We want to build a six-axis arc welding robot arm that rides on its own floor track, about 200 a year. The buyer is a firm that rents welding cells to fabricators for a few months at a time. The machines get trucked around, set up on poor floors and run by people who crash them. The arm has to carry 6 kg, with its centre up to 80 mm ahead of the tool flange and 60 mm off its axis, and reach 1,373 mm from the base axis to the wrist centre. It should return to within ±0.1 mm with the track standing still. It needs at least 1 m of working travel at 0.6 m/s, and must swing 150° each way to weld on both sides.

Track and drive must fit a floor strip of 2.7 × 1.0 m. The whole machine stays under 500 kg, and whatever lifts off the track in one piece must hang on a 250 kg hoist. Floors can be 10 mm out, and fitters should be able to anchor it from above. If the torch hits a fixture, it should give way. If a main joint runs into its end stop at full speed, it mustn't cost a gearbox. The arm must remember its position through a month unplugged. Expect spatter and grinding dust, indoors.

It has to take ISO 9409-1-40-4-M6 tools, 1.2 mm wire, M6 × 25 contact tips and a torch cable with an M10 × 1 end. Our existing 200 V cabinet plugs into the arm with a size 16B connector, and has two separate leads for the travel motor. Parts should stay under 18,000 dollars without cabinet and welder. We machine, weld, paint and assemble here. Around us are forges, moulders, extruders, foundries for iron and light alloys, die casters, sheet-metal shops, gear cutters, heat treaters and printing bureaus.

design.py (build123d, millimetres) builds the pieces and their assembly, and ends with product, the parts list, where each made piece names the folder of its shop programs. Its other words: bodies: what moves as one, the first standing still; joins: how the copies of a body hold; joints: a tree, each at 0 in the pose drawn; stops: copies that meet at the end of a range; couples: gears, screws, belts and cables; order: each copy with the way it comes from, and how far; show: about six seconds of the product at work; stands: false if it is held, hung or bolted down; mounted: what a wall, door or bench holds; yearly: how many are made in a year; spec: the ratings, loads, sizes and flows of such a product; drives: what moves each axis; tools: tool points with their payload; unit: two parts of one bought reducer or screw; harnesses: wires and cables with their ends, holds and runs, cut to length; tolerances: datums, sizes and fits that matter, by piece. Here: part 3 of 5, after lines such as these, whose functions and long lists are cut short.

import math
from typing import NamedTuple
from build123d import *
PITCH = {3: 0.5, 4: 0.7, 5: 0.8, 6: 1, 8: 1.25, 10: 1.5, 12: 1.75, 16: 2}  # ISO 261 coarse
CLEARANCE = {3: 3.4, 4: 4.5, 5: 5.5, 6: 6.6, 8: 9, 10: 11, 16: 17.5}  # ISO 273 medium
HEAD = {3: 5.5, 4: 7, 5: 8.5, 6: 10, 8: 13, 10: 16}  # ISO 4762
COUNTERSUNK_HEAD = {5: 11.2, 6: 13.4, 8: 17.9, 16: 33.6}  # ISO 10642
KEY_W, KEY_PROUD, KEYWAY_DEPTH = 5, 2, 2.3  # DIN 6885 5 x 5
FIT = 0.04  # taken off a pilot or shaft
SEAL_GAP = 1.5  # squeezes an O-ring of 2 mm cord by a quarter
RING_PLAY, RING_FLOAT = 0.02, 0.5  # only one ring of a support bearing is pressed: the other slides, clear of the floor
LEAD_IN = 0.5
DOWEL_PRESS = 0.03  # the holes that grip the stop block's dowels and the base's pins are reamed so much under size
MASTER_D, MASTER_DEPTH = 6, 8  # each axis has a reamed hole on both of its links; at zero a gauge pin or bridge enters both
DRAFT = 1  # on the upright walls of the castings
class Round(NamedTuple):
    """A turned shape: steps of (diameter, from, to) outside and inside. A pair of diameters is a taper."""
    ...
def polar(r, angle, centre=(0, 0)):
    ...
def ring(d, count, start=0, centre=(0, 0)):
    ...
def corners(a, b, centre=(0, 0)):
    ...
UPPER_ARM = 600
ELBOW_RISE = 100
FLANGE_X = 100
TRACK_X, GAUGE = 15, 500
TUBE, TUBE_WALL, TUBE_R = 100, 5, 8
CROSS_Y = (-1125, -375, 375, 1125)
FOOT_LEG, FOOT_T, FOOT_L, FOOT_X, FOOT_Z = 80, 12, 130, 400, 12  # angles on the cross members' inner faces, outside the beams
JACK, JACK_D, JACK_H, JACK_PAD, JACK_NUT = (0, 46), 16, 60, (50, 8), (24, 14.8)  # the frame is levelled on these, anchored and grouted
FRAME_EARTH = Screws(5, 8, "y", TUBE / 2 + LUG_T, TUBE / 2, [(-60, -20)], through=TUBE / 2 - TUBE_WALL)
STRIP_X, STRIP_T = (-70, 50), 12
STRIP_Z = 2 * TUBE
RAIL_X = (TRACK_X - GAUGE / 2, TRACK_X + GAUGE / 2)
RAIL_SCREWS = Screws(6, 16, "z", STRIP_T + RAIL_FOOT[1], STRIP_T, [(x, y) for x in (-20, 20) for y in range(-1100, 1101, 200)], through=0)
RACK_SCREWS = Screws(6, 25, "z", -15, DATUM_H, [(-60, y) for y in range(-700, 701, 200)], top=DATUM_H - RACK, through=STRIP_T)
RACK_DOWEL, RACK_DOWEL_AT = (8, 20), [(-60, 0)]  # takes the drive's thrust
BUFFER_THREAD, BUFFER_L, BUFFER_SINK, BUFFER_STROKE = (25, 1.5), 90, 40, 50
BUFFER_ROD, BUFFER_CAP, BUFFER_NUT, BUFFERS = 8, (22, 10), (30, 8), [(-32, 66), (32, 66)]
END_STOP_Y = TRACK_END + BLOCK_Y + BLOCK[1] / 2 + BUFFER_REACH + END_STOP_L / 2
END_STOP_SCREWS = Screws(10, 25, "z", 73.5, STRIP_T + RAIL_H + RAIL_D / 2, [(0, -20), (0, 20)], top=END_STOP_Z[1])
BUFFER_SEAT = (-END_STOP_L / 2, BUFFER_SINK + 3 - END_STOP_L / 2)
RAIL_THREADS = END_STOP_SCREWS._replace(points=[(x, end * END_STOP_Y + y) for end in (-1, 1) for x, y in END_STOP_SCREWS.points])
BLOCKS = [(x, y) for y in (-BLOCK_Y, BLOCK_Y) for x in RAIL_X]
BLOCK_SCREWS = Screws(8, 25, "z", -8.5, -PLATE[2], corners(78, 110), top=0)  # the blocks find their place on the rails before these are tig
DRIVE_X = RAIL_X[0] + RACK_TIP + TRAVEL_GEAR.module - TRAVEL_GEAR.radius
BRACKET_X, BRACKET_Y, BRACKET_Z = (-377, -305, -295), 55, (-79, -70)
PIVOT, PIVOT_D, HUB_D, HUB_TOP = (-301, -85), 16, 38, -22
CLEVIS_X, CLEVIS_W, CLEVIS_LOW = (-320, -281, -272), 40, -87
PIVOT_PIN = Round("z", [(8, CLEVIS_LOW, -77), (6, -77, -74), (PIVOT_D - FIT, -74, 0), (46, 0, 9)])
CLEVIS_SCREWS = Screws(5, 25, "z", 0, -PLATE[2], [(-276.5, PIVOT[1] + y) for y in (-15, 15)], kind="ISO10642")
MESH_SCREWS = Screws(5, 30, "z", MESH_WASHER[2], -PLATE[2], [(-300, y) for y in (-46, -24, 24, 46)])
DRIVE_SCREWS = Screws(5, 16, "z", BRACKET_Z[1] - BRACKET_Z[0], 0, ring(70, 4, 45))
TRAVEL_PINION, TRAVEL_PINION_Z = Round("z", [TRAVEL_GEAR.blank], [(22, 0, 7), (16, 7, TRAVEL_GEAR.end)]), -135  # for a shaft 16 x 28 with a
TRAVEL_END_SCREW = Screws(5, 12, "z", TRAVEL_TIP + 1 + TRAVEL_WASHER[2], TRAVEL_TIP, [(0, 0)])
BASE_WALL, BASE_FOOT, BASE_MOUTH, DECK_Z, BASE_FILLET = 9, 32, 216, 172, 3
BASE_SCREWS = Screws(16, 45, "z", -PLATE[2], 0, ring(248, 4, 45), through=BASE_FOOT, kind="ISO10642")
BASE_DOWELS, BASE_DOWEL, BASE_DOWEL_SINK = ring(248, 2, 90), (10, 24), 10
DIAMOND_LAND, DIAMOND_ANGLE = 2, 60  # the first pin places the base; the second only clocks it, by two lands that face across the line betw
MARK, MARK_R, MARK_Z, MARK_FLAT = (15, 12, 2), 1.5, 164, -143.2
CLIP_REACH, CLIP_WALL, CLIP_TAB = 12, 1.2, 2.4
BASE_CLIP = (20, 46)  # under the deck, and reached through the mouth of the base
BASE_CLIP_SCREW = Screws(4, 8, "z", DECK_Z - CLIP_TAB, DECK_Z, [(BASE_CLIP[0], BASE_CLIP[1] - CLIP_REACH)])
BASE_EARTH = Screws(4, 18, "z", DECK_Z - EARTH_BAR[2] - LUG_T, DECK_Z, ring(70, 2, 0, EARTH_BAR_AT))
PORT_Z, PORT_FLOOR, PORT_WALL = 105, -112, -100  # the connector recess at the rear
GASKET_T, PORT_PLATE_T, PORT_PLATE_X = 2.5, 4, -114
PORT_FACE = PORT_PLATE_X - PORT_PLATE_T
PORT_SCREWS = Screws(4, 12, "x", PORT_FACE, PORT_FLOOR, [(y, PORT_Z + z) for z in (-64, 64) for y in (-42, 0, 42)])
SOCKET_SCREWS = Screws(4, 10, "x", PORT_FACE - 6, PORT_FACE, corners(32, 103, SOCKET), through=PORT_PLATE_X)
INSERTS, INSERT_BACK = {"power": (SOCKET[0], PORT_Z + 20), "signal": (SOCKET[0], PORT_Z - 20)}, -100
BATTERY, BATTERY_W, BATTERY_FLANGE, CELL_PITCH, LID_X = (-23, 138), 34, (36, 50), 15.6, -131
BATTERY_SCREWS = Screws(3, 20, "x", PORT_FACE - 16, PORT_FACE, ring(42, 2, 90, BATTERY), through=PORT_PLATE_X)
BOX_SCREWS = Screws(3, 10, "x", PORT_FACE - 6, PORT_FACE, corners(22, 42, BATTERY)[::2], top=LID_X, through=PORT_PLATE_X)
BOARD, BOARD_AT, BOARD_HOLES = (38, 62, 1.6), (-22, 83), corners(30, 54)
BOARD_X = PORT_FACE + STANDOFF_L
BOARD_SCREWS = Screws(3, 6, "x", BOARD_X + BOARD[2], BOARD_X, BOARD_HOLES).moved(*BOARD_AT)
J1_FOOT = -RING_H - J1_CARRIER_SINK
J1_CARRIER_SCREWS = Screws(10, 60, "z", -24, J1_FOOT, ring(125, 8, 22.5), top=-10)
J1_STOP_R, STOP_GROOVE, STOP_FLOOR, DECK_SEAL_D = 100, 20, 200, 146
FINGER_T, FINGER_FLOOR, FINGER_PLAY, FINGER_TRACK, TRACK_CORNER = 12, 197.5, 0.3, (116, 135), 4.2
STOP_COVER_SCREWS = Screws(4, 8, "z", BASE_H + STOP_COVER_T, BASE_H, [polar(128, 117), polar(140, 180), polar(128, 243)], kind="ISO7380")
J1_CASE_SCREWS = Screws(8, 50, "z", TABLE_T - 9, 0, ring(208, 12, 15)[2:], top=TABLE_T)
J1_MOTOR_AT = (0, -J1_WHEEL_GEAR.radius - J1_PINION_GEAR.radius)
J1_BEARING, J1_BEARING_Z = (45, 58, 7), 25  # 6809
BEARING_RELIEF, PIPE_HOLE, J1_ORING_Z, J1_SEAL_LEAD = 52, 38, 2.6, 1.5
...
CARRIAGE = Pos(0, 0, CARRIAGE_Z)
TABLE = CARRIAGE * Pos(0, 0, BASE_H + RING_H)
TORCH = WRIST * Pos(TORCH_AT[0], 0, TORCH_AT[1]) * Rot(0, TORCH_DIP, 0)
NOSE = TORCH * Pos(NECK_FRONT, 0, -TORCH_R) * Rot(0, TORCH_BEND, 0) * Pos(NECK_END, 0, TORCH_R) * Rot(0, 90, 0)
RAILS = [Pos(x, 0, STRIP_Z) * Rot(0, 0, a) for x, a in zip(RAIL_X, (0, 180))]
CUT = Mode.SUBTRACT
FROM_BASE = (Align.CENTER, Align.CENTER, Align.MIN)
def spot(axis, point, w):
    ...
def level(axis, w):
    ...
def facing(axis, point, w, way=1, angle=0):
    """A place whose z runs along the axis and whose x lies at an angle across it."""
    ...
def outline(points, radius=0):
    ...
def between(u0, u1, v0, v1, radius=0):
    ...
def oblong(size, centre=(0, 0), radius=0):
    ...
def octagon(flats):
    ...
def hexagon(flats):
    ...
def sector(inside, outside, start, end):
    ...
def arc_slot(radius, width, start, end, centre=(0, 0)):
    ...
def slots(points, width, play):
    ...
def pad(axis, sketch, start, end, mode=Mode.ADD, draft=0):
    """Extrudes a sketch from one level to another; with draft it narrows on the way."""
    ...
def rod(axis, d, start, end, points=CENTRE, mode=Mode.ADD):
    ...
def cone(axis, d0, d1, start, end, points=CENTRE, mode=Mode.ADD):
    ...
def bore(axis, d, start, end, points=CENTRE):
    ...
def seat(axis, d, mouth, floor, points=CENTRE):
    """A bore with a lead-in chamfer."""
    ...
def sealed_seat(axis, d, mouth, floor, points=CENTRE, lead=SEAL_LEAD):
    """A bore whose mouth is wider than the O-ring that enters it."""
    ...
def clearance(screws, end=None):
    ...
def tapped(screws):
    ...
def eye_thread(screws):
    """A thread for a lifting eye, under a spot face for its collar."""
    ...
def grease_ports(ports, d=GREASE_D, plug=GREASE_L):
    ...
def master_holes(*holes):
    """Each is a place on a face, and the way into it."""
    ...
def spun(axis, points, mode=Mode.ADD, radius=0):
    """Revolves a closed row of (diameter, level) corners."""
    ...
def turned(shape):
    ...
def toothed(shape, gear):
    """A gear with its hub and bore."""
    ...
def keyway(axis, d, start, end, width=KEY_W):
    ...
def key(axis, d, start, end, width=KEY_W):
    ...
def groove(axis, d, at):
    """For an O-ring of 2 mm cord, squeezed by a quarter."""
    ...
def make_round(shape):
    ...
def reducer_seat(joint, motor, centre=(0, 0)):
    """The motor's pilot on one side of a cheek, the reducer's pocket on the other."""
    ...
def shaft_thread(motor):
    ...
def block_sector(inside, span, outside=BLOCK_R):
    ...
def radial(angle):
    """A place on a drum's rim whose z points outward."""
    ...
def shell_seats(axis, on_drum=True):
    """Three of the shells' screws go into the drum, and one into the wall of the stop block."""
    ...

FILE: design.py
def drum(joint, axis):
    """The harness lies on it as a loose coil round the arm's neck, under two half shells."""
    rim, step = 2 * (JOINT_R - SHELL_T), SHELL_Y[0] - 0.5
    spun("y", [(DRUM_BORE, CHEEK_Y[1]), (2 * JOINT_R, CHEEK_Y[1]), (2 * JOINT_R, step), (rim, step), (rim, DRUM_FLOOR[1]),
               (joint.neck + 5, DRUM_FLOOR[1]), (joint.neck + 5, DRUM_FLOOR[0]), (DRUM_BORE, DRUM_FLOOR[0])])
    pad("y", block_sector(DRUM_BORE / 2 - 1, joint.stop.foot_span + 1, JOINT_R + 1), CHEEK_Y[1], STOP_Y[1] + 0.5, CUT)
    clearance(DRUM_SCREWS)
    with Locations(*[place * Pos(0, 0, -INSERT[2]) for place in shell_seats(axis)]):
        Cylinder(INSERT[1] / 2, INSERT[2], align=FROM_BASE, mode=CUT)


def shell_sector(start, end, outside, inside):
    """Angles count from the shell's first edge, which lies at the bottom."""
    return sector(inside, outside, start - 90, end - 90)


def make_drum_shell():
    with BuildPart() as shell:
        pad("y", shell_sector(0, SHELL_SPAN, JOINT_R, JOINT_R - SHELL_T), *SHELL_Y)
        with Locations(*[radial(angle - 90) for angle in SHELL_HOLES]):
            Cylinder(CLEARANCE[SHELL_SCREW.d] / 2 + 0.2, 4 * SHELL_T, mode=CUT)
    return shell.part


def make_entry_shell():
    with BuildPart() as shell:
        add(make_drum_shell())
        pad("y", shell_sector(*SHELL_NOTCH, JOINT_R + 1, JOINT_R - 2 * SHELL_T), SHELL_Y[0], SHELL_NOTCH_Y, CUT)
    return shell.part


def make_edge_trim():
    (start, end), low = SHELL_NOTCH, DRUM_FLOOR[1] + 0.5
    lap, skin = (math.degrees(size / JOINT_R) for size in (TRIM_LAP, TRIM_T))
    with BuildPart() as trim:
        pad("y", shell_sector(start - lap, end + lap, JOINT_R + TRIM_T, JOINT_R - SHELL_T - TRIM_T), low, SHELL_NOTCH_Y + TRIM_LAP)
        pad("y", shell_sector(start + skin, end - skin, JOINT_R + TRIM_LAP, JOINT_R - TRIM_LAP), low, SHELL_NOTCH_Y - TRIM_T, CUT)
        add(make_entry_shell(), mode=CUT)
    return trim.part


def make_j2_drum():
    entry = Rot(0, 0, COIL_ENTRY)
    with BuildPart() as piece:
        drum(J2, "J2")
        pad("y", entry * between(COIL_R - 6, COIL_R + 6, -COIL_TAB, -30, 2), DRUM_FLOOR[0] - 4, DRUM_FLOOR[1])
    return piece.part


def make_j3_drum():
    with BuildPart() as piece:
        drum(J3, "J3")
        pad("y", arc_slot(*DRUM_SLOT), CHEEK_Y[1], DRUM_FLOOR[1], CUT)
        for side in (-1, 1):
            pad("y", Rot(0, 0, DRUM_TIE) * oblong(TIE_SLOT, (DRUM_TIE_R + side * TIE_BRIDGE / 2, 0)), *DRUM_FLOOR, CUT)
    return piece.part


# ---------------------------------------------------------------- upper arm


def arm_outline(inset=0):
    r, half = JOINT_R - inset, ARM_W / 2 - inset
    lean = math.degrees(math.atan2(ARM_TAPER, half) - math.acos(r / math.hypot(half, ARM_TAPER)))
    low = [polar(r, a) for a in (180 - lean, 270, lean)]
    high = [(-x, UPPER_ARM - z) for x, z in low]
    with BuildSketch() as shape:
        with BuildLine():
            ThreePointArc(*low)
            FilletPolyline(low[-1], (half, ARM_TAPER), (half, UPPER_ARM - ARM_TAPER), high[0], radius=200 + inset)
            ThreePointArc(*high)
            FilletPolyline(high[-1], (-half, UPPER_ARM - ARM_TAPER), (-half, ARM_TAPER), low[0], radius=200 + inset)
        make_face()
    return shape.sketch


def arm_outside(stock=0):
    """stock stands on the necks."""
    spread = 2 * math.tan(math.radians(1.5))
    with BuildPart() as casting:
        pad("y", arm_outline(), *ARM_Y, draft=DRAFT)
        fillet(casting.edges().group_by(Axis.Y)[-1], ARM_EDGE_R)
        for joint, z in ((J2, 0), (J3, UPPER_ARM)):
            cone("y", joint.neck, joint.neck - spread * (ARM_Y[0] - NECK_Y + stock), ARM_Y[0], NECK_Y - stock, [(0, z)])
        fillet(casting.edges().filter_by_position(Axis.Y, ARM_Y[0] - 0.1, ARM_Y[0] + 0.1).filter_by(lambda edge: edge.is_closed), ARM_FILLET)
    return casting.part

def arm_room(stock=0):
    """The hollow that the core leaves; stock stands on the posts that carry the panel."""
    ceiling = ARM_Y[1] - ARM_WALL
    with BuildPart() as room:
        pad("y", arm_outline(ARM_WALL), ARM_FLOOR, ceiling, draft=DRAFT)
        fillet(room.edges().group_by(Axis.Y)[-1], ARM_EDGE_R - ARM_WALL)
        fillet(room.edges().group_by(Axis.Y)[0], ARM_FILLET)
        pad("x", between(*ARM_DECK_Y, *ARM_DECK_Z, 3), -ARM_W, ARM_W, CUT)
        fillet([edge for edge in room.edges(Select.NEW) if abs(edge.center().X) > ARM_W / 4], ARM_FILLET)
        pad("y", arm_outline(ARM_LIP), ceiling, ARM_Y[1])
        bore("y", POST_D, ARM_DECK_Y[1], PANEL_SCREWS.face + stock, PANEL_SCREWS.points)
        fillet(room.edges(Select.LAST).filter_by(GeomType.CIRCLE).group_by(Axis.Y)[0], 2.5)
        bore("y", POST_D, ARM_FLOOR, ARM_EARTH.face + stock, ARM_EARTH.points)
        fillet(room.edges(Select.LAST).filter_by(GeomType.CIRCLE).group_by(Axis.Y)[0], 2.5)
        bore("y", POST_D, ceiling, ARM_Y[1], PANEL_END_SCREWS.points)
        bore("z", *EYE_BOSS, UPPER_ARM + JOINT_R, ARM_EYE.points)
        for joint, z in ((J2, 0), (J3, UPPER_ARM)):
            add(neck_hollow(joint, z))
    return room.part


def neck_hollow(joint, z):
    with BuildPart() as hollow:
        cone("y", joint.neck - 2 * NECK_WALL, joint.neck - 2 * NECK_WALL - 3, ARM_FLOOR, NECK_FLOOR, [(0, z)])
        fillet(hollow.edges().group_by(Axis.Y)[0], 3)
    return hollow.part


def make_upper_arm():
    with BuildPart() as arm:
        add(arm_outside())
        add(arm_room(), mode=CUT)
        pad("y", arm_outline(PANEL_INSET), ARM_Y[1], PANEL_Y, CUT)
        for joint, z in ((J2, 0), (J3, UPPER_ARM)):
            seat("y", CARRIER_SPIGOT[0], NECK_Y, CARRIER_SPIGOT[1] + 1, [(0, z)])
            bore("y", NECK_DOWEL[0], NECK_Y, NECK_Y + DOWEL_DEPTH, [(joint.dowel[0][0], z)])
            clearance(joint.neck_screws.moved(0, z))
            bore("y", joint.washer[1] + 1, ARM_FLOOR, ARM_FLOOR - joint.washer[2], joint.neck_screws.moved(0, z).points)
        for slot, centre in ARM_SLOTS:
            pad("y", arc_slot(*slot, centre), ARM_Y[0] - ARM_FILLET, ARM_FLOOR + ARM_FILLET, CUT)
        for screws in (PANEL_SCREWS, PANEL_END_SCREWS, ARM_CLIP_SCREWS, ARM_EARTH, TRAY_SCREWS):
            tapped(screws)
        eye_thread(ARM_EYE)
        bore("y", FIXTURE_D, ARM_Y[0], ARM_FLOOR, FIXTURE_HOLES)
        master_holes(*ARM_MASTERS)
    return arm.part


def make_plug_tray():
    (start, end, length, _), floor, (jaw, reach) = TRAY, TRAY_SCREWS.seat, TRAY_JAW
    with BuildPart() as tray:
        pad("y", between(start, end, ARM_PLUGS_Z - length / 2, ARM_PLUGS_Z + length / 2, 4), ARM_FLOOR, floor)
        for _, x, width, height in PLUG_PAIRS.values():
            hook = [(0, 0), (0, height), (-TRAY_LIP, height), (-TRAY_LIP, height + 0.8), (0.5, height + 3), (jaw, height + 3), (jaw, 0)]
            for side in (-1, 1):
                pad("z", outline([(x + side * (width / 2 + u), floor + v) for u, v in hook]), ARM_PLUGS_Z - reach / 2, ARM_PLUGS_Z + reach / 2)
        clearance(TRAY_SCREWS)
    return tray.part


def panel_recess(skin=0):
    """The trough with its two ramps; with skin, its outside."""
    lean = RECESS_DEPTH * math.tan(math.radians(RECESS_DRAFT))
    past = skin * math.tan(math.atan2(RECESS_DEPTH, RECESS_RAMP) / 2)
    half, start, end = RECESS_W / 2 + 0.9 * skin, RECESS_Z[0] - past, RECESS_Z[1] + past  # the sides thin as they are drawn
    with BuildPart() as trough:
        loft([level("y", ARM_Y[1] - skin) * between(-half, half, start, end),
              level("y", ARM_Y[1] - skin - RECESS_DEPTH) * between(lean - half, half - lean, start + RECESS_RAMP, end - RECESS_RAMP)], ruled=True)
        fillet([edge for edge in trough.edges() if edge.center().Y < ARM_Y[1] - skin - 1], RECESS_R + skin)
    return trough.part


def make_arm_panel():
    with BuildPart() as panel:
        pad("y", arm_outline(PANEL_INSET + PANEL_GAP), PANEL_Y, ARM_Y[1])
        add(panel_recess(PANEL_T))
        add(panel_recess(), mode=CUT)
        for screws in (PANEL_SCREWS, PANEL_END_SCREWS):
            bore("y", PANEL_HOLE, screws.seat, screws.face, screws.points)
    return panel.part


# ---------------------------------------------------------------- elbow and J4


def elbow_outline():
    with BuildSketch() as shape:
        with BuildLine():
            ThreePointArc((-JOINT_R, 0), (0, -JOINT_R), (JOINT_R, 0))
            Polyline((JOINT_R, 0), (JOINT_R, GUSSET_TOP + 4), (0, ELBOW_TOP), (ELBOW_BACK, ELBOW_TOP), (-JOINT_R, 0))
        make_face()
    return shape.sketch


def cable_bay(start=0):
    with BuildPart() as bay:
        pad("y", between(BAY_X, CASE_X[0], BAY_Z, GUSSET_TOP + 40, 5), start, GUSSET_Y)
    return bay.part


def elbow_casting():
    chin = outline([(JOINT_R - 6, -2), (CASE_X[1], 28), (CASE_X[1], 40), (JOINT_R - 6, 40)])
    with BuildPart() as casting:
        for y in CHEEK_Y:
            pad("y", elbow_outline(), ELBOW_PARTING, y, draft=DRAFT)
        add(cable_bay(), mode=CUT)
        pad("x", outline(CASE_SECTION), *CASE_X)
        pad("x", outline(CASE_BEVEL), CASE_X[0] + CASE_EAR, CASE_X[1], CUT)
        for y in (CHEEK_Y[0], CHIN_Y):
            pad("y", chin, ELBOW_PARTING, y, draft=DRAFT)
    return casting.part


def make_elbow_housing():
    axis, motor = [(0, ELBOW_RISE)], [(J4_MOTOR_AT[0], J4_MOTOR_AT[1] + ELBOW_RISE)]
    with BuildPart() as housing:
        add(elbow_casting())
        cone("x", CASE_POCKET_D, CASE_POCKET_D - 3, CASE_X[0] - 10, CASE_POCKET_X, [CASE_POCKET], CUT)
        reducer_seat(J3, J3_MOTOR)
        tapped(J3_MOTOR_SCREWS)
        pad("y", arc_slot(*ELBOW_SLOT), CHEEK_Y[1], ELBOW_SLOT_FLOOR, CUT)
        bore("x", J4_FLANGE + 1, CASE_X[1], J4_FLANGE_X, axis)
        sealed_seat("x", J4_BODY, J4_FLANGE_X, J4_FLOOR, axis)
        seat("x", J4_SEAL[1], J4_FLOOR, J4_FLOOR - J4_SEAL[2], axis)
        bore("x", J4_SEAL[0] + 2, CASE_X[0], J4_FLOOR, axis)
        seat("x", J4_MOTOR.pilot, CASE_X[0], CASE_X[0] + PILOT_H, motor)
        bore("x", J4_PINION_ROOM[0], CASE_X[0], J4_PINION_ROOM[1], motor)
        tapped(J4_CASE_SCREWS.moved(0, ELBOW_RISE))
        tapped(J4_MOTOR_SCREWS.moved(0, ELBOW_RISE))
        tapped(J4_SHORT_SCREW.moved(0, ELBOW_RISE))
        tapped(BAY_CLIP_SCREW)
        eye_thread(ELBOW_EYE)
        tapped(J3.stop.screws)
        bore("y", BLOCK_DOWEL[0] - DOWEL_PRESS, CHEEK_Y[1], STOP_Y[0] - BLOCK_DOWEL[1] - 1, BLOCK_DOWELS)
        tapped(GUIDE_SCREWS.moved(0, ELBOW_RISE))
        master_holes(ELBOW_MASTER, CASE_MASTER)
        grease_ports(ELBOW_PORTS)
    return housing.part


def make_j4_case():
    with BuildPart() as case:
        turned(Round("x", [(J4_BODY - FIT, 114, J4_FLANGE_X), (J4_FLANGE, J4_FLANGE_X, CASE_X[1])], [(34.1, 114, 118.9), (64, 118.9, 130), (74.1, 130, 137.95), (84.1, 137.95, 146.05), (74.1, 146.05, CASE_X[1])], 0.3))
        groove("x", J4_BODY, J4_ORING_X)
        clearance(J4_CASE_SCREWS)
    return case.part


def make_j4_output():
    with BuildPart() as output:
        turned(Round("x", [(63, 120, 131), (74, 131, 138), (84, 138, 146), (74, 146, TUBE_X[0])], [(60.1, 120, 131.1), (24, 131.1, 148), (40, 148, TUBE_X[0])], 0.3))
        tapped(FOREARM_SCREWS)
        bore("x", TUBE_DOWEL[0], TUBE_X[0], TUBE_X[0] - TUBE_DOWEL[1] / 2 - 1, TUBE_DOWELS[:1])
    return output.part


def make_j4_generator():
    with BuildPart() as generator:
        turned(Round("x", [(30 - FIT, 99, 108), (46, 108, 113), (34, 113, 119), (60, 119, 131)], [(22, 99, 131)]))
        tapped(J4_WHEEL_SCREWS)
    return generator.part


def make_j4_wheel():
    with BuildPart() as wheel:
        toothed(J4_WHEEL, J4_WHEEL_GEAR)
        clearance(J4_WHEEL_SCREWS)
    return wheel.part


def make_j4_pinion():
    with BuildPart() as pinion:
        toothed(J4_PINION, J4_PINION_GEAR)
        keyway("x", *J4_PINION.inner[0])
    return pinion.part


def make_cable_tube():
    return make_round(CABLE_TUBE)


def make_cable_guide():
    (mouth, end), (rim, flare), inside = GUIDE_X, GUIDE_BELL, GUIDE_BORE / 2
    with BuildPart() as guide:
        turned(Round("x", [(rim, mouth, GUIDE_SCREWS.seat), (GUIDE_D, GUIDE_SCREWS.seat, end)], chamfer=0.3))
        pad("x", oblong((rim - 4, 2 * rim), radius=5), GUIDE_SCREWS.seat, GUIDE_SCREWS.face)
        spun("x", corners(J4_SEAL[0] + 2 - GUIDE_D, 4, ((J4_SEAL[0] + 2 + GUIDE_D) / 2, GUIDE_SCREWS.face + 0.4)), CUT)  # clears the tube's end
        with BuildSketch() as way:
            with BuildLine():
                bell = JernArc((mouth + 0.8 * flare, inside), (-1, 0), flare, -60)
                Polyline(bell @ 1, ((bell @ 1).X, 0), (end, 0), (end, inside + 0.3), (end - 2, inside), bell @ 0)
            make_face()
        revolve(way.sketch, Axis.X, mode=CUT)
        clearance(GUIDE_SCREWS)
    return guide.part


def make_forearm_tube():
    with BuildPart() as tube:
        turned(FOREARM_TUBE)
        seat("x", J4_SEAL[0] + FIT, FOREARM_TUBE.outer[0][1], FOREARM_SCREWS.seat)
        clearance(FOREARM_SCREWS)
        tapped(TUBE_THREADS)
        for end, way, at in zip(TUBE_X, (1, -1), TUBE_DOWELS):
            bore("x", TUBE_DOWEL[0], end, end + way * (TUBE_DOWEL[1] / 2 + 1), [at])
        master_holes(TUBE_MASTER)
    return tube.part


# ---------------------------------------------------------------- wrist


def cheek_outline():
    tip = (CHEEK[-1][0] + CHEEK[-1][1] * math.tan(math.radians(1.5)), 0)
    return outline([*CHEEK, tip, *[(x, -z) for x, z in CHEEK[::-1]]], 4)


def cheek_pocket():
    with BuildSketch() as shape:
        add(outline(CHEEK + [(x, -z) for x, z in CHEEK[::-1]]))
        offset(amount=-CHEEK_WALL, kind=Kind.INTERSECTION)
        add(between(POCKET_END, FORK_H, -FORK_H, FORK_H), mode=CUT)
        Circle(J5_BODY / 2 + 1)
        with Locations(*[p for p in COVER_HOLES if p[0] < POCKET_END]):
            Circle(COVER_BOSS / 2, mode=CUT)
        fillet([v for v in shape.vertices() if abs(v.Y) > 1 and all(abs(v.Y - z) > 0.01 for _, z in COVER_HOLES)], POCKET_R)
    return shape.sketch


def fork_casting(stock=0):
    lean = FORK_H / 2 * math.tan(math.radians(DRAFT))
    with BuildPart() as casting:
        pad("y", cheek_outline(), -FORK_Y - stock, FORK_Y + stock)
        pad("x", outline([(side * y, side * z) for side in (-1, 1) for y, z in ((FORK_GAP, -FORK_H / 2), (FORK_GAP + lean, 0), (FORK_GAP, FORK_H / 2))]), FORK_BACK, FORK_ROOT + lean)
        for side in (-1, 1):
            pad("z", between(FORK_ROOT, FORK_H, -FORK_GAP - lean, FORK_GAP + lean, 5), side * FORK_H / 2, 0, CUT, draft=DRAFT)
        pad("y", between(*FORK_WINDOW, 6), -COVER_Y, COVER_Y, CUT)
    return casting.part


def make_wrist_fork():
    with BuildPart() as fork:
        add(fork_casting())
        turned(Round("x", [(FOREARM_BORE - FIT, FORK_BACK - FORK_SPIGOT, FORK_BACK + 1)]))
        seat("x", FORK_HOLE, FORK_BACK - FORK_SPIGOT, FORK_WINDOW[0] + 1)
        for side in (-1, 1):
            pad("y", cheek_pocket(), side * FORK_Y, side * CHEEK_FLOOR, CUT)
        seat("y", J5_BODY, CHEEK_FLOOR, 0)
        seat("y", J5_BODY, -CHEEK_FLOOR, 0)
        bore("y", MASTER_D, -CHEEK_FLOOR, 0, [J5_MASTER])
        bore("x", TUBE_DOWEL[0], FORK_BACK, FORK_WINDOW[0], TUBE_DOWELS[1:])
        clearance(FORK_SCREWS._replace(top=FORK_ROOT + 2))
        for screws in (COVER_SCREWS, NEAR_COVER_SCREWS, RETAINER_SCREWS, STUB_SCREWS, CORE_SCREWS, J5_PLATE_SCREWS.moved(J5_MOTOR_X, 0), CHEEK_CLIP_SCREW, FORK_TIE_SCREWS):
            tapped(screws)
    return fork.part


def make_fork_cover():
    with BuildPart() as cover:
        pad("y", cheek_outline(), FORK_Y, COVER_Y)
        chamfer(cover.edges().group_by(Axis.Y)[-1], COVER_BEVEL)
        pad("y", cheek_pocket(), FORK_Y, COVER_Y - COVER_SKIN, CUT)
        clearance(COVER_SCREWS)
    return cover.part


def make_j5_motor_plate():
    with BuildPart() as plate:
        pad("y", oblong(J5_PLATE, radius=4), CHEEK_FLOOR, J5_PLATE_SCREWS.seat)
        bore("y", WRIST_MOTOR.pilot + 0.3, CHEEK_FLOOR, J5_PLATE_SCREWS.seat)
        clearance(J5_MOTOR_SCREWS)
        pad("y", slots(J5_PLATE_SCREWS.points, CLEARANCE[J5_PLATE_SCREWS.d], J5_PLATE_PLAY), CHEEK_FLOOR, J5_PLATE_SCREWS.seat, CUT)  # to tension the belt
    return plate.part


def pulley_radius(count):
    return count * BELT_PITCH / (2 * math.pi) - PITCH_LINE


def make_pulley(count, flanged=True):
    d = 2 * pulley_radius(count)
    with BuildPart() as pulley:
        rod("y", d, *PULLEY_Y)
        bore("y", 1.9, *PULLEY_Y, ring(d - 0.5, count, 180 / count))
        if flanged:
            rod("y", d + 4, PULLEY_Y[0], BELT_Y[0] - 0.2)
            rod("y", d + 4, BELT_Y[1] + 0.2, PULLEY_Y[1])
        bore("y", WRIST_MOTOR.shaft, *PULLEY_Y)
        keyway("y", WRIST_MOTOR.shaft, *PULLEY_Y, 3)
        bore("x", 3, 0, -d, [(sum(PULLEY_Y) / 2, 0)])
    return pulley.part


def belt_loop(grow):
    small, large = (pulley_radius(n) + grow for n in PULLEY_TEETH)
    wrap = 90 + math.degrees(math.asin((large - small) / -J5_MOTOR_X))
    front = [polar(large, a) for a in (-wrap, 0, wrap)]
    back = [polar(small, a, (J5_MOTOR_X, 0)) for a in (wrap, 180, -wrap)]
    with BuildSketch() as shape:
        with BuildLine():
            ThreePointArc(*front)
            Line(front[-1], back[0])
            ThreePointArc(*back)
            Line(back[-1], front[0])
        make_face()
    return shape.sketch


def make_belt():
    # The belt's back only: its 130 teeth sit in the pulleys' grooves
    with BuildPart() as belt:
        pad("y", belt_loop(BELT_T), *BELT_Y)
        pad("y", belt_loop(0), *BELT_Y, CUT)
    return belt.part


def make_j5_case():
    with BuildPart() as case:
        turned(Round("y", [(J5_BODY - FIT, 31, CHEEK_FLOOR)], [(38.1, 31, 33.95), (50.1, 33.95, 40.05), (45.1, 40.05, 52.1), (12.1, 52.1, CHEEK_FLOOR)], 0.3))
        tapped(J5_CASE_SCREWS)
    return case.part


def retainer_outline():
    with BuildSketch() as shape:
        Circle(J5_BODY / 2)
        add(between(*RETAINER_TAIL, 5))
        Circle(RETAINER_HOLE / 2, mode=CUT)
    return shape.sketch


def make_j5_retainer():
    with BuildPart() as retainer:
        pad("y", retainer_outline(), CHEEK_FLOOR, J5_CASE_SCREWS.seat)
        clearance(J5_CASE_SCREWS)
        clearance(RETAINER_SCREWS)
    return retainer.part


def make_j5_output():
    with BuildPart() as output:
        turned(Round("y", [(J5_OUTPUT - FIT, J5_FACE, 34), (50, 34, 40), (45, 40, 51.5)], [(42.1, 41, 51.5)], 0.3))
        tapped(J5_OUTPUT_SCREWS)
    return output.part


def make_j5_generator():
    with BuildPart() as generator:
        turned(Round("y", [(42, 45, 52), (12, 52, PULLEY_Y[0]), (WRIST_MOTOR.shaft - FIT, *PULLEY_Y)], chamfer=0.3))
        key("y", WRIST_MOTOR.shaft, *BELT_Y, 3)
    return generator.part


def stub_flange():
    with BuildSketch() as shape:
        Circle(J5_BODY / 2 + LEAD_IN)
        add(sector(COIL_ROOM / 2, STUB.outer[0][0] / 2 + 1, *STUB_EAR))
        fillet([v for v in shape.vertices() if v.X < 0 and math.hypot(v.X, v.Y) < J5_BODY / 2 + 1], 3.2)
    return shape.sketch


def make_stub_axle():
    with BuildPart() as stub:
        turned(STUB)
        pad("y", stub_flange(), *STUB_Y, Mode.INTERSECT)
        clearance(STUB_SCREWS)
    return stub.part


def make_coil_core():
    (back, tip), (heel, toe, width) = CORE_Y, CORE_ARM
    with BuildPart() as core:
        rod("y", CORE_D, back, tip)
        fillet(core.edges().sort_by(Axis.Y)[-1], CORE_WALL - 1)
        pad("y", between(heel, 0, -width / 2, width / 2, 3), back, back + CORE_WALL)
        pad("y", between(heel, toe, -width / 2, width / 2, 3), back, -CHEEK_FLOOR)
        bore("y", CORE_D - 2 * CORE_WALL, back, tip)
        clearance(CORE_SCREWS)
    return core.part


def make_wrist_body():
    side = BODY_W / 2
    with BuildPart() as body:
        pad("x", oblong((BODY_W, BODY_H), radius=BODY_R), *BODY_X)
        pad("x", between(*BODY_ROOM, BODY_ROOM_R), *BODY_X, CUT)
        seat("x", J6_SPIGOT, BODY_X[1], J6_MOTOR_X - 0.5)
        bore("y", J5_BODY + 2, side, J5_FACE + 2)
        seat("y", J5_OUTPUT, J5_FACE + 2, J5_FACE)
        seat("y", J5_BEARING[1] - J5_BEARING_FIT, -side, STUB_Y[1])
        bore("y", BEARING_LIP, -side, STUB_Y[1] + RING_FLOAT)
        seat("y", COIL_ROOM, STUB_Y[1] + RING_FLOAT, 0)
        clearance(J5_OUTPUT_SCREWS)
        tapped(J6_CASE_SCREWS)
        tapped(TAIL_SCREWS)
        tapped(TIE_POST_SCREW)
        bore("y", MASTER_D, -side, MASTER_DEPTH - side, [J5_MASTER])
        master_holes(BODY_MASTER)
    return body.part


def make_wrist_cap():
    y0, (z0, z1) = TAIL_WALL - BODY_W / 2, BODY_ROOM[2:]
    with BuildPart() as room:
        pad("x", between(y0, -y0, z0, z1, TAIL_R), BODY_X[0], TAIL_X + TAIL_WALL)
        fillet(room.edges().group_by(Axis.X)[0], TAIL_R - 2 * TAIL_WALL)
    with BuildPart() as cap:
        pad("x", between(y0 - TAIL_WALL, TAIL_WALL - y0, z0 - TAIL_WALL, z1 + TAIL_WALL, TAIL_R + TAIL_WALL), BODY_X[0], TAIL_X)
        fillet(cap.edges().group_by(Axis.X)[0], TAIL_R - TAIL_WALL)
        pad("x", oblong((BODY_W, BODY_H), radius=BODY_R), BODY_X[0], TAIL_SCREWS.seat)
        add(room.part, mode=CUT)
        clearance(TAIL_SCREWS)
    return cap.part


def make_j6_motor_plate():
    with BuildPart() as plate:
        turned(J6_PLATE)
        clearance(J6_MOTOR_SCREWS)
        clearance(J6_CASE_SCREWS)
    return plate.part


def make_j6_case():
    with BuildPart() as case:
        turned(Round("x", [(J6_PILOT - FIT, 56.2, J6_X[0]), (WRIST_D, *J6_X)], [(46, 56.2, 76), (54.1, 76, 79.95), (58.1, 79.95, 84.05), (54.1, 84.05, 87), (60, 87, J6_X[1])], 0.3))
        spun("x", corners(5.4, 2 * SEAL_GAP, (J6_SEAL_D, J6_X[0])), CUT)
        clearance(J6_CASE_SCREWS)
    return case.part


def make_j6_output():
    with BuildPart() as output:
        turned(Round("x", [(45, 61, 77), (54, 77, 80), (58, 80, 84), (54, 84, J6_FACE)], [(30, 84.5, J6_FACE)], 0.3))
        seat("x", 42.1, 61, 75)
        tapped(FLANGE_SCREWS)
    return output.part


def make_j6_generator():
    with BuildPart() as generator:
        turned(Round("x", [(18, 54, 60), (42, 60, J6_END_SCREW.seat)]))
        seat("x", WRIST_MOTOR.shaft, 54, J6_END_SCREW.face)
        keyway("x", WRIST_MOTOR.shaft, 54, J6_END_SCREW.face, 3)
        clearance(J6_END_SCREW)
    return generator.part


def make_tool_flange():
    with BuildPart() as flange:
        turned(TOOL_FLANGE)
        clearance(FLANGE_SCREWS)
        tapped(ADAPTER_SCREWS)
        bore("x", FLANGE_DOWEL[0], FLANGE_X, J6_FACE, FLANGE_DOWEL_AT)
    return flange.part


# ---------------------------------------------------------------- torch


def make_adapter_disc():
    with BuildPart() as disc:
        turned(ADAPTER)
        clearance(ADAPTER_SCREWS)
        tapped(MOUNT_SCREWS)
        bore("x", FLANGE_DOWEL[0], FLANGE_X, MOUNT_X[0], FLANGE_DOWEL_AT)
        master_holes(ADAPTER_MASTER)
    return disc.part


def make_mount_housing():
    with BuildPart() as housing:
        pad("x", octagon(MOUNT_W), *MOUNT_X)
        chamfer(housing.edges().group_by(Axis.X)[-1], 3)
        rod("x", ADAPTER.inner[0][0] - FIT, MOUNT_X[0], MOUNT_X[0] - 3)
        bore("x", MOUNT_DISC[0] + 3, 135, MOUNT_DISC[2])
        bore("x", MOUNT_BOOT[1], MOUNT_DISC[2], MOUNT_DISH[1])
        bore("x", *MOUNT_DISH, MOUNT_X[1])
        bore("y", 8, MOUNT_W / 2, MOUNT_W / 2 - 8, [(127, 10)])  # M8 socket for the torch cable's signal pair
        clearance(MOUNT_SCREWS)
    return housing.part

def make_mount_post():
    with BuildPart() as post:
        turned(Round("x", [(10, 141, MOUNT_DISC[1]), MOUNT_DISC, (MOUNT_BOOT[0], MOUNT_DISC[2], HOLDER_X[0]), (POST - FIT, HOLDER_X[0], POST_END - 0.5)]))
        pad("x", Rot(0, 0, 90) * between(0, POST / 2 + KEY_PROUD, (FIT - KEY_W) / 2, (KEY_W - FIT) / 2), HOLDER_X[0], POST_END - 2)
        tapped(POST_SCREW)
    return post.part


def make_torch_holder():
    with BuildPart() as holder:
        pad("y", between(*HOLDER_X, *HOLDER_Z), -HOLDER_W / 2, LINK_T / 2)
        pad("y", holder_outline(), LINK_T / 2, HOLDER_W / 2)
        chamfer(holder.edges().filter_by(Axis.X).group_by(Axis.Z)[0], HOLDER_BEVEL)
        bore("x", POST, HOLDER_X[0], POST_END + 1)
        pad("x", between(-KEY_W / 2, KEY_W / 2, 0, POST / 2 + KEYWAY_DEPTH), *HOLDER_X, CUT)
        clearance(LINK_SCREWS)
        bore("y", LINK_DOWEL_BORE, LINK_T / 2, HOLDER_W / 2, LINK_DOWELS)
    return holder.part


def holder_outline():
    with BuildSketch() as shape:
        add(between(*HOLDER_X, *HOLDER_Z))
        add(outline(HOLDER_EAR))
        fillet([v for v in shape.vertices() if v.X > HOLDER_X[0] + 1 and v.Y > 0], 3.5)
    return shape.sketch


def link_outline():
    with BuildSketch() as shape:
        add(outline(LINK_SHAPE, LINK_R))
        add(Pos(*TORCH_AT) * Rot(0, 0, -TORCH_DIP) * between(-60, 60, LINK_TOP, 60), mode=CUT)
    return shape.sketch


def link_holes(points):
    return [tuple((Pos(*TORCH_AT) * Rot(0, 0, -TORCH_DIP) * Pos(*p)).position)[:2] for p in points]


def make_torch_link():
    with BuildPart() as link:
        pad("y", link_outline(), -LINK_T / 2, LINK_T / 2)
        tapped(LINK_SCREWS)
        tapped(CLAMP_SCREWS._replace(points=link_holes(CLAMP_SCREWS.points)))
        bore("y", LINK_DOWEL[0], -LINK_T / 2, LINK_T / 2, LINK_DOWELS + link_holes(CLAMP_DOWELS))
    return link.part


def clamp_outline():
    with BuildSketch() as shape:
        Circle(CLAMP_D / 2)
        add(between(0, CLAMP_EAR[0], -CLAMP_EAR[1], CLAMP_EAR[1]))
        add(between(-LINK_T / 2, CLAMP_SCREWS.seat, -CLAMP_LEG, 0))
        fillet([v for v in shape.vertices() if CLAMP_EAR[1] - 0.01 < abs(v.Y) < CLAMP_D / 2], 3.2)
    return shape.sketch


def make_torch_clamp():
    with BuildPart() as clamp:
        pad("x", clamp_outline(), -CLAMP_L / 2, CLAMP_L / 2)
        pad("x", between(-CLAMP_D, LINK_T / 2, -CLAMP_LEG, LINK_TOP + PLINTH_GAP), -CLAMP_L, CLAMP_L, CUT)
        bore("x", TORCH_D + 0.2, -CLAMP_L, CLAMP_L)
        seat("x", BUSH_D, CLAMP_L / 2, BUSH_STOP)
        bore("z", INDEX_PIN[0], LINK_TOP, 0, [(INDEX_X, 0)])
        bore("y", LINK_DOWEL_BORE, LINK_T / 2, CLAMP_SCREWS.seat, CLAMP_DOWELS)
        pad("x", between(0, CLAMP_D, -CLAMP_SLIT / 2, CLAMP_SLIT / 2), -CLAMP_L, CLAMP_L, CUT)
        clearance(CLAMP_SCREWS)
        clearance(PINCH_SCREWS)
        tapped(PINCH_SCREWS)
    return clamp.part


def make_bent_tube(d, inside, back=0, front=0):
    """Follows the neck's centre line, and runs past its ends by back and front."""
    with BuildPart() as tube:
        with BuildLine(Plane.XZ):
            Line((NECK_BACK - back, 0), (NECK_FRONT, 0))
            bend = JernArc((NECK_FRONT, 0), (1, 0), TORCH_R, -TORCH_BEND)
            Line(bend @ 1, bend @ 1 + (bend % 1) * (NECK_END + front))
        with BuildSketch(level("x", NECK_BACK - back)):
            Circle(d / 2)
            if inside:
                Circle(inside / 2, mode=CUT)
        sweep()
    return tube.part


def make_torch_neck():
    d, _, depth = NECK_THREAD
    with BuildPart() as neck:
        add(make_bent_tube(NECK_D, NECK_BORE))
        bore("x", BRAZE_SOCKET[0], NECK_BACK, NECK_BACK + BRAZE_SOCKET[1])
        cone("x", BRAZE_SOCKET[0], NECK_BORE, NECK_BACK + BRAZE_SOCKET[1], NECK_BACK + BRAZE_SOCKET[1] + 0.9, mode=CUT)
        with Locations(TORCH.inverse() * NOSE):
            bore("z", d, 0, -depth)
    return neck.part


def make_neck_bush():
    with BuildPart() as bush:
        turned(NECK_BUSH)
        pad("z", slots([(BUSH_STOP, 0)], INDEX_PIN[0], 2 * (INDEX_X + 1 - BUSH_STOP)), INDEX_FLOOR, -BUSH_D, CUT)
    return bush.part


def make_power_adapter():
    (d, pitch, depth), top = CABLE_THREAD, POWER_ADAPTER.outer[-1][2]
    with BuildPart() as adapter:
        turned(POWER_ADAPTER)
        bore("z", d, top, top - depth)
        bore("z", d - pitch, top, top - depth - 2 * pitch)
    return adapter.part


def make_diffuser():
    top = DIFFUSER.outer[-1][2]
    with BuildPart() as diffuser:
        turned(DIFFUSER)
        bore("z", TIP_THREAD[0], top, TIP_THREAD[1])
        for side in (-1, 1):
            pad("z", between(side * DIFFUSER_FLATS / 2, side * TORCH_D, -TORCH_D, TORCH_D), *DIFFUSER.outer[2][1:], CUT)
        for axis in "xy":
            bore(axis, GAS_HOLE_D, -TORCH_D, TORCH_D, [(0, GAS_HOLE_Z)])
    return diffuser.part


def make_nozzle_insert():
    return make_round(NOZZLE_INSERT)


def make_nozzle():
    return make_round(NOZZLE)


# ---------------------------------------------------------------- standard parts


def hexagon_socket(flats, top, depth):
    pad("z", hexagon(flats), top, top - depth, CUT)


def make_screw(screws):
    d = screws.d
    with BuildPart() as screw:
        shank = [(0, -screws.length), (0.8 * d, -screws.length), (d, 0.1 * d - screws.length)]
        if screws.kind == "ISO4762":
            spun("z", [*shank, (d, 0), (HEAD[d], 0), (HEAD[d], 0.9 * d), (0.9 * HEAD[d], d), (0, d)])
            hexagon_socket(0.8 * d, d, 0.55 * d)
        elif screws.kind == "ISO7380":
            spun("z", [*shank, (d, 0), (1.9 * d, 0), (1.9 * d, 0.08 * d), (1.72 * d, 0.22 * d), (0.8 * d, 0.55 * d), (0, 0.55 * d)])
            hexagon_socket(0.62 * d, 0.55 * d, 0.35 * d)
        else:
            spun("z", [*shank, (d, (d - COUNTERSUNK_HEAD[d]) / 2), (COUNTERSUNK_HEAD[d], 0), (0, 0)])
            hexagon_socket(0.62 * d, 0, 0.35 * d)
    return screw.part


def make_set_screw(d, length):
    with BuildPart() as screw:
        turned(Round("z", [(d, -length, 0)], chamfer=0.3))
        hexagon_socket(d / 2, 0, 0.4 * length)
    return screw.part


def make_nut(d, flats, height):
    with BuildPart() as nut:
        pad("z", hexagon(flats), 0, height)
        spun("z", [(d, 0), (flats, 0), (1.2 * flats, 0.08 * flats), (1.2 * flats, height - 0.08 * flats), (flats, height), (d, height)], Mode.INTERSECT)
    return nut.part


def make_ring(inside, outside, width):
    with BuildPart() as piece:
        rod("z", outside, 0, width)
        bore("z", inside, 0, width)
    return piece.part


def make_insert():
    with BuildPart() as insert:
        rod("z", INSERT[1], 0, -INSERT[2])
        bore("z", INSERT[0], 0, -INSERT[2])
    return insert.part


def make_race(size, outer):
    # Balls and cage are a rib on the outer ring, which runs in the inner ring's groove
    inside, outside, width = size
    land, track = inside + 0.32 * (outside - inside), inside + 0.2 * (outside - inside)
    with BuildPart() as race:
        if outer:
            add(make_ring(land + 0.4, outside, width))
            rod("z", outside, 0.3 * width + FIT, 0.7 * width - FIT)
            bore("z", track + FIT, 0, width)
        else:
            add(make_ring(inside, land, width))
            spun("z", corners(2 * (land - track), 0.4 * width, (land, width / 2)), CUT)
    return race.part


def make_lip_seal(size):
    inside, outside, width = size
    with BuildPart() as seal:
        spun("z", [(outside, 0), (outside, width), (inside + 1, width), (inside, 2), (inside, 1), (inside + 2, 1), (inside + 3, width - 2), (outside - 3, width - 2), (outside - 3, 0)])
    return seal.part


def make_o_ring(seat_d):
    with BuildPart() as o_ring:
        Torus((seat_d - 1) / 2, 1)
    return o_ring.part


def make_dowel(d, length):
    return make_round(Round("z", [(d, 0, length)], chamfer=d / 10))


def make_diamond_pin():
    """A round shank, and a head that is relieved to two lands, on +x and -x."""
    d, length = BASE_DOWEL
    slope = math.tan(math.radians(DIAMOND_ANGLE / 2))
    tip = (math.sqrt((d - FIT) ** 2 - DIAMOND_LAND ** 2) + DIAMOND_LAND / slope) / 2
    with BuildSketch() as relief:
        Circle(d)
        add(outline([(tip, 0), (0, tip * slope), (-tip, 0), (0, -tip * slope)]), mode=CUT)
    with BuildPart() as pin:
        turned(Round("z", [(d, 0, BASE_DOWEL_SINK), (d - FIT, BASE_DOWEL_SINK, length)], chamfer=d / 10))
        pad("z", relief.sketch, BASE_DOWEL_SINK, length, CUT)
    return pin.part


def make_cell():
    return make_round(Round("z", [(14.3, 0, 49.1), (5.1, 49.1, 50.3)], chamfer=0.3))


def make_clip(d):
    """A P-clip: the bundle runs along x, the tab lies on z = 0 toward +y."""
    # Drawn shut: it is unscrewed, opened and closed round the bundle as the harness is laid
    with BuildPart() as clip:
        rod("x", d + 2 * CLIP_WALL, -5, 5, [(0, d / 2 + CLIP_WALL)])
        pad("z", between(-5, 5, 0, CLIP_REACH + 5), 0, CLIP_TAB)
        bore("x", d, -5, 5, [(0, d / 2 + CLIP_WALL)])
        bore("z", CLEARANCE[4], 0, CLIP_TAB, [(0, CLIP_REACH)])
    return clip.part


# ---------------------------------------------------------------- parts list

UP, DOWN, AHEAD, BEHIND, FAR, NEAR = (0, 0, 1), (0, 0, -1), (1, 0, 0), (-1, 0, 0), (0, 1, 0), (0, -1, 0)
YELLOW, WHITE, BLACK, RED, GREY = "#ffee00 paint", "#f4f4f0 paint", "#141414 paint", "#e81410 paint", "#696963 paint"
STEEL, ALU, CAST_ALU, IRON, GEAR_STEEL = "mild steel S235", "aluminium 6061-T6", "aluminium A356", "cast iron", "alloy steel 42CrMo4"
WEAR_STEEL = "wear steel 450 HB"
PIECES, PLACES, BODIES = {}, {}, {}


def copies(*names):
    return [f"{name}-{k + 1}" for name in names for k in range(len(PLACES[name]))]


def listed(name, body, places, entry):
    """body: the one that carries all copies, or one for each."""
    PIECES[name], PLACES[name] = entry, places if isinstance(places, list) else [places]
    for k, copy in enumerate(copies(name)):
        BODIES.setdefault(body if isinstance(body, str) else body[k], []).append(copy)


def made(name, body, places, material, finish):
    listed(name, body, places, {"folder": name.lower().replace(" ", "_"), "material": material, "finish": finish})


def bought(name, body, places, what, finish="steel", material="steel", **more):
    listed(name, body, places, {"bought": what, "finish": finish, "material": material, **more})


def thread(d, start, end, male=False, pitch=None):
    return {"male": male, "d": d, "pitch": pitch or PITCH[d], "from": tuple(start), "to": tuple(end)}


def threads(s):
    return [thread(s.d, spot(s.axis, p, s.face), spot(s.axis, p, s.thread_end)) for p in s.points]


def stud(d, length, pitch=None):
    return [thread(d, (0, 0, 0), (0, 0, -length), True, pitch)]


def screwed(name, body, s, *frames, finish="zinc steel"):
    places = [frame * facing(s.axis, p, s.seat, -s.way) for frame in frames for p in s.points]
    listed(name, body, places, {"bought": f"{s.kind} M{s.d}x{s.length}", "finish": finish})


def placed(at, x, z):
    return Plane(at, x, z).location


def motor(axis, body, size, place, key_way, what, finish, shield=RED):
    small = size is WRIST_MOTOR
    what = f"{axis} AC servo motor {what}, with shaft seal, 24 V holding brake and absolute encoder"
    grams = {J1_MOTOR.width: 6500, J3_MOTOR.width: 3200, WRIST_MOTOR.width: 600}[size.width]
    taps = threads(WRIST_MOTOR_THREADS) if small else [thread(12, (size.width / 2, *p), (size.width / 2 - 8, *p), pitch=1) for p in size.sockets]
    d, tip, floor = shaft_thread(size)
    bought(f"{axis} motor", body, place, what, finish, grams=round(grams * (0.66 if small else 0.49)), threads=taps)
    bought(f"{axis} rotor", f"{axis} rotor", placed(place.position, key_way, Plane(place).z_dir), what, grams=round(grams * 0.22), threads=[thread(d, (0, 0, tip), (0, 0, floor))])
    bought(f"{axis} brake", body, place, what, "blackened steel", grams=round(grams * (0.07 if small else 0.13)))
    bought(f"{axis} encoder", body, place, what, "#e81410 plastic" if small else "black plastic", "PC", grams=30 if small else 90)
    if not small:
        bought(f"{axis} end shield", body, place, what, shield, "aluminium", grams=round(grams * 0.06))
        bought(f"{axis} encoder cap", body, place, what, "#e81410 plastic", "PC", grams=45)
        bought(f"{axis} motor flange", body, place, what, finish if axis == "J4" else YELLOW, "aluminium", grams=round(grams * 0.065))


def socket_mouth(name, size, k):
    return PLACES[name][0] * Pos(size.width / 2, *size.sockets[k])


# Track
made("Cross member", "track", [Pos(TRACK_X, y, TUBE / 2) for y in CROSS_Y], STEEL, "#f9e0f9 paint")
made("Foot", "track", [Pos(TRACK_X + x, y, FOOT_Z) * Rot(0, 0, 180 * (y > 0)) * Pos(0, TUBE / 2) for y in CROSS_Y for x in (-FOOT_X, FOOT_X)], STEEL, "#f9e0f9 paint")
bought("Levelling screw", "track", [foot * Pos(*JACK, -FOOT_Z) for foot in PLACES["Foot"]], "levelling screw M16 on a steel pad 50, with hexagon socket", "zinc steel", grams=200,
       threads=[thread(JACK_D, (0, 0, JACK_PAD[1]), (0, 0, JACK_H), True)])
listed("Levelling nut", "track", [foot * Pos(*JACK, FOOT_T) for foot in PLACES["Foot"]], {"bought": "ISO4032 M16", "finish": "zinc steel"})
bought("Frame earth washer", "track", PLACES["Cross member"][0] * facing("y", FRAME_EARTH.points[0], FRAME_EARTH.face), "toothed contact washer 5.3 x 10 x 1", grams=0.45)
screwed("Frame earth screw", "track", FRAME_EARTH, PLACES["Cross member"][0])
made("Beam", "track", [Pos(x, 0, 1.5 * TUBE) for x in RAIL_X], STEEL, "#96f59b paint")
made("Web", "track", [Pos(TRACK_X, y, TUBE) for y in CROSS_Y], STEEL, WHITE)
made("Rail strip", "track", RAILS, STEEL, "#a8f5f2 paint")
bought("Rail", "track", RAILS, "SBR30 supported linear shaft, 2400 long, hardened and ground, with radial M10 threads at its ends", "aluminium", grams=18000,
       threads=threads(RAIL_THREADS))  # a steel shaft on an aluminium support, as one solid
screwed("Rail screw", "track", RAIL_SCREWS, *RAILS)
made("Rack", "track", RAILS, "steel C45", "steel")
screwed("Rack screw", "track", RACK_SCREWS, *RAILS)
bought("Rack dowel", "track", [rail * Pos(*RACK_DOWEL_AT[0], STRIP_T - RACK_DOWEL[1]) for rail in RAILS], "ISO2338 8x20")
made("End stop", "track", [Pos(x, end * END_STOP_Y, STRIP_Z) * Rot(0, 0, 90 - 90 * end) for end in (-1, 1) for x in RAIL_X], ALU, "#ffbe5a paint")
screwed("End stop screw", "track", END_STOP_SCREWS, *PLACES["End stop"])
SHOCK_ABSORBER = "self-compensating hydraulic shock absorber M25 x 1.5, 50 stroke, 100 J, with return spring"
bought("Track buffer", "track", [stop * facing("y", p, BUFFER_SEAT[0], -1) for stop in PLACES["End stop"] for p in BUFFERS], SHOCK_ABSORBER, "blackened steel", grams=270,
       threads=[thread(BUFFER_THREAD[0], (0, 0, BUFFER_L - BUFFER_SINK), (0, 0, -BUFFER_SINK), True, BUFFER_THREAD[1])])
bought("Buffer plunger", "track", PLACES["Track buffer"], SHOCK_ABSORBER, grams=55)
bought("Buffer nut", "track", PLACES["Track buffer"], "lock nut M25 x 1.5", "blackened steel", grams=18, threads=[thread(BUFFER_THREAD[0], (0, 0, 0), (0, 0, BUFFER_NUT[1]), pitch=BUFFER_THREAD[1])])

# Carriage and travel drive
DRIVE = CARRIAGE * placed((DRIVE_X, 0, BRACKET_Z[1]), BEHIND, DOWN)
GEARMOTOR = ("AC servo gearmotor 200 V 200 W 0.64 N m, 60 mm frame, with 24 V brake, absolute encoder and two plugged leads; "
             "direct-mounted two-stage 20:1 planetary with a bearing neck for 1.3 kN, keyed shaft 16 x 28")
bought("Guide block", "carriage", [CARRIAGE * Pos(*p) for p in BLOCKS], "open tandem block for a 30 mm shaft: two self-aligning high-load ball bushes, C 8 kN, C0 5.7 kN, with wipers",
       "#ffbe5a paint", "aluminium", grams=1800, threads=threads(BLOCK_SCREWS))  # each bears 1 kN with the arm stretched out, and 1.5 kN at J2's peak
made("Carriage plate", "carriage", CARRIAGE, STEEL, WHITE)
screwed("Block screw", "carriage", BLOCK_SCREWS, *PLACES["Guide block"])
made("Clevis", "carriage", CARRIAGE, STEEL, "#eec8fa paint")
screwed("Clevis screw", "carriage", CLEVIS_SCREWS, CARRIAGE)
made("Drive bracket", "carriage", CARRIAGE, ALU, "#ffd23c paint")
made("Pivot pin", "carriage", CARRIAGE * Pos(*PIVOT), "steel C45", "nickel")
bought("Mesh washer", "carriage", [CARRIAGE * Pos(*p) for p in MESH_SCREWS.points], "heavy washer 5.3 x 13 x 3", grams=2.6)
screwed("Mesh screw", "carriage", MESH_SCREWS, CARRIAGE)
bought("Travel motor", "carriage", DRIVE, GEARMOTOR, "#ffe6b9 paint", "aluminium", grams=1300, threads=threads(DRIVE_SCREWS))
bought("Travel bearing neck", "carriage", DRIVE, GEARMOTOR, WHITE, grams=220)
bought("Travel shaft", "travel pinion", DRIVE * Rot(0, 0, 180), GEARMOTOR, grams=700, threads=threads(TRAVEL_END_SCREW))
bought("Travel encoder lead", "carriage", CARRIAGE, GEARMOTOR, "#f5d29b plastic", "PA6", grams=40)
bought("Travel power lead", "carriage", CARRIAGE, GEARMOTOR, "#fbe6cd plastic", "PA6", grams=10)
screwed("Travel motor screw", "carriage", DRIVE_SCREWS, DRIVE)
made("Travel pinion", "travel pinion", CARRIAGE * Pos(DRIVE_X, 0, TRAVEL_PINION_Z), GEAR_STEEL, "nickel")
bought("Travel washer", "travel pinion", DRIVE * facing("z", (0, 0), TRAVEL_END_SCREW.seat, -1), "shaft end washer 5.3 x 20 x 2", grams=4.5)
screwed("Travel end screw", "travel pinion", TRAVEL_END_SCREW, DRIVE)
PIECES["Pivot pin"]["threads"] = [thread(8, (0, 0, CLEVIS_LOW), (0, 0, PIVOT_PIN.outer[0][2]), True)]
PIECES["Clevis"]["threads"] = [thread(8, (*PIVOT, BRACKET_Z[0]), (*PIVOT, CLEVIS_LOW))]

# Base
SOCKET_UNIT = "heavy-duty bulkhead socket, size 16B, with a leading earth contact, a 36-pole 10 A and an 18-pole signal insert"
made("Base", "carriage", CARRIAGE, IRON, YELLOW)
screwed("Base screw", "carriage", BASE_SCREWS, CARRIAGE)
PIECES["Base screw"].update(bought="countersunk socket screw M16 x 45, class 10.9", material="steel", grams=80, threads=[thread(16, (0, 0, -9), (0, 0, -BASE_SCREWS.length), True)])
bought("Base dowel", "carriage", CARRIAGE * Pos(*BASE_DOWELS[0], -BASE_DOWEL_SINK), "ISO2338 10x24")
bought("Base diamond pin", "carriage", CARRIAGE * Pos(*BASE_DOWELS[1], -BASE_DOWEL_SINK),
       "diamond locating pin, hardened and ground: shank 10 m6 x 10, head 9.96 x 14 with lands of 2", grams=11)
made("Zero mark", "carriage", CARRIAGE * placed((0, MARK_FLAT, MARK_Z), AHEAD, NEAR), "aluminium 5052-H32", WHITE)
made("Stop finger", "carriage", CARRIAGE, WEAR_STEEL, "blackened steel")
made("J1 crush pad", "carriage", [CARRIAGE * Pos(0, 0, FINGER_FLOOR + FINGER_T / 2) * Rot(turn, 0, 0) for turn in (0, 180)], "PA12", "white plastic")
made("Stop cover", "carriage", CARRIAGE, "steel DC01", YELLOW)
screwed("Stop cover screw", "carriage", STOP_COVER_SCREWS, CARRIAGE, finish=YELLOW)
made("Port gasket", "carriage", CARRIAGE * Pos((PORT_FLOOR + PORT_PLATE_X - GASKET_T) / 2, 0, 0), "rubber NBR", "black rubber")
made("Connector plate", "carriage", CARRIAGE, "steel DC01", YELLOW)
screwed("Connector plate screw", "carriage", PORT_SCREWS, CARRIAGE)
bought("Base socket", "carriage", CARRIAGE, SOCKET_UNIT, YELLOW, "aluminium", grams=130)
bought("Power insert", "carriage", CARRIAGE * Pos(0, *INSERTS["power"]), SOCKET_UNIT, "grey plastic", "PC", grams=50)
bought("Signal insert", "carriage", CARRIAGE * Pos(0, *INSERTS["signal"]), SOCKET_UNIT, "grey plastic", "PC", grams=40)
screwed("Socket screw", "carriage", SOCKET_SCREWS, CARRIAGE)
bought("Battery box", "carriage", CARRIAGE, "panel battery holder for four AA cells in series, with contacts and leads", "black plastic", "ABS", grams=35)
screwed("Box screw", "carriage", BOX_SCREWS, CARRIAGE)
bought("Cell", "carriage", [CARRIAGE * facing("x", p, LID_X + (50.4 if k % 2 else 0.1), -1 if k % 2 else 1) for k, p in enumerate(corners(CELL_PITCH, CELL_PITCH, BATTERY))], "CELL AA")
bought("Battery lid", "carriage", CARRIAGE, "battery holder lid with two contact bridges", "black plastic", "ABS", grams=8)
screwed("Battery screw", "carriage", BATTERY_SCREWS, CARRIAGE)
bought("Board standoff", "carriage", [CARRIAGE * facing("x", p, PORT_FACE) for p in BOARD_SCREWS.points], "STANDOFF M3x10")
made("Encoder board", "carriage", CARRIAGE * facing("x", BOARD_AT, BOARD_X), "FR4", "green plastic")
screwed("Board screw", "carriage", BOARD_SCREWS, CARRIAGE)
bought("Base clip", "carriage", CARRIAGE * placed((*BASE_CLIP, DECK_Z), AHEAD, DOWN), "nylon P-clip 13.5", "black plastic", "PA6", grams=2)
screwed("Base clip screw", "carriage", BASE_CLIP_SCREW, CARRIAGE)
bought("Earth bar", "carriage", CARRIAGE, "brass earth bar with eight screw terminals, 0.2 to 4 mm2", "brass", "brass", grams=50)
bought("Base earth washer", "carriage", [CARRIAGE * Pos(*p, BASE_EARTH.seat) for p in BASE_EARTH.points], "toothed contact washer 4.3 x 8 x 1", grams=0.3)
screwed("Base earth screw", "carriage", BASE_EARTH, CARRIAGE)

# J1
J1_UNIT = ("hollow cycloidal reducer, RV-50C size, with angular-contact main bearings, output seal and crank bores open to grease at both faces; "
           "ordered with a hole 16 H7 x 22 at radius 100 in its case, which its maker reams before he builds it")
PEDESTAL = TABLE * Pos(*J1_MOTOR_AT)
made("Cable pipe", "carriage", TABLE, "steel C45", "nickel")
bought("J1 reducer carrier", "carriage", TABLE, J1_UNIT, grams=7000)
bought("J1 reducer case", "turntable", TABLE, J1_UNIT, BLACK, grams=7600, threads=threads(J1_CASE_SCREWS))
bought("J1 reducer input", "J1 centre gear", TABLE, J1_UNIT, grams=750, threads=threads(J1_WHEEL_SCREWS))
bought("J1 O-ring", "turntable", TABLE * Pos(0, 0, J1_ORING_Z), "ORING 181x2", "black rubber", "rubber NBR")
bought("Deck O-ring", "carriage", TABLE * Pos(0, 0, J1_FOOT + SEAL_GAP / 2), f"ORING {DECK_SEAL_D - 2}x2", "black rubber", "rubber NBR")
screwed("J1 carrier screw", "carriage", J1_CARRIER_SCREWS, TABLE)
made("J1 wheel", "J1 centre gear", TABLE * Rot(0, 0, -90), GEAR_STEEL, "steel")
screwed("J1 wheel screw", "J1 centre gear", J1_WHEEL_SCREWS, TABLE)
bought("J1 bearing inner", "J1 centre gear", TABLE * Pos(0, 0, J1_BEARING_Z), "deep-groove ball bearing 6809 C3, 45 x 58 x 7", grams=15)
bought("J1 bearing outer", "turntable", TABLE * Pos(0, 0, J1_BEARING_Z), "deep-groove ball bearing 6809 C3, 45 x 58 x 7", grams=25)
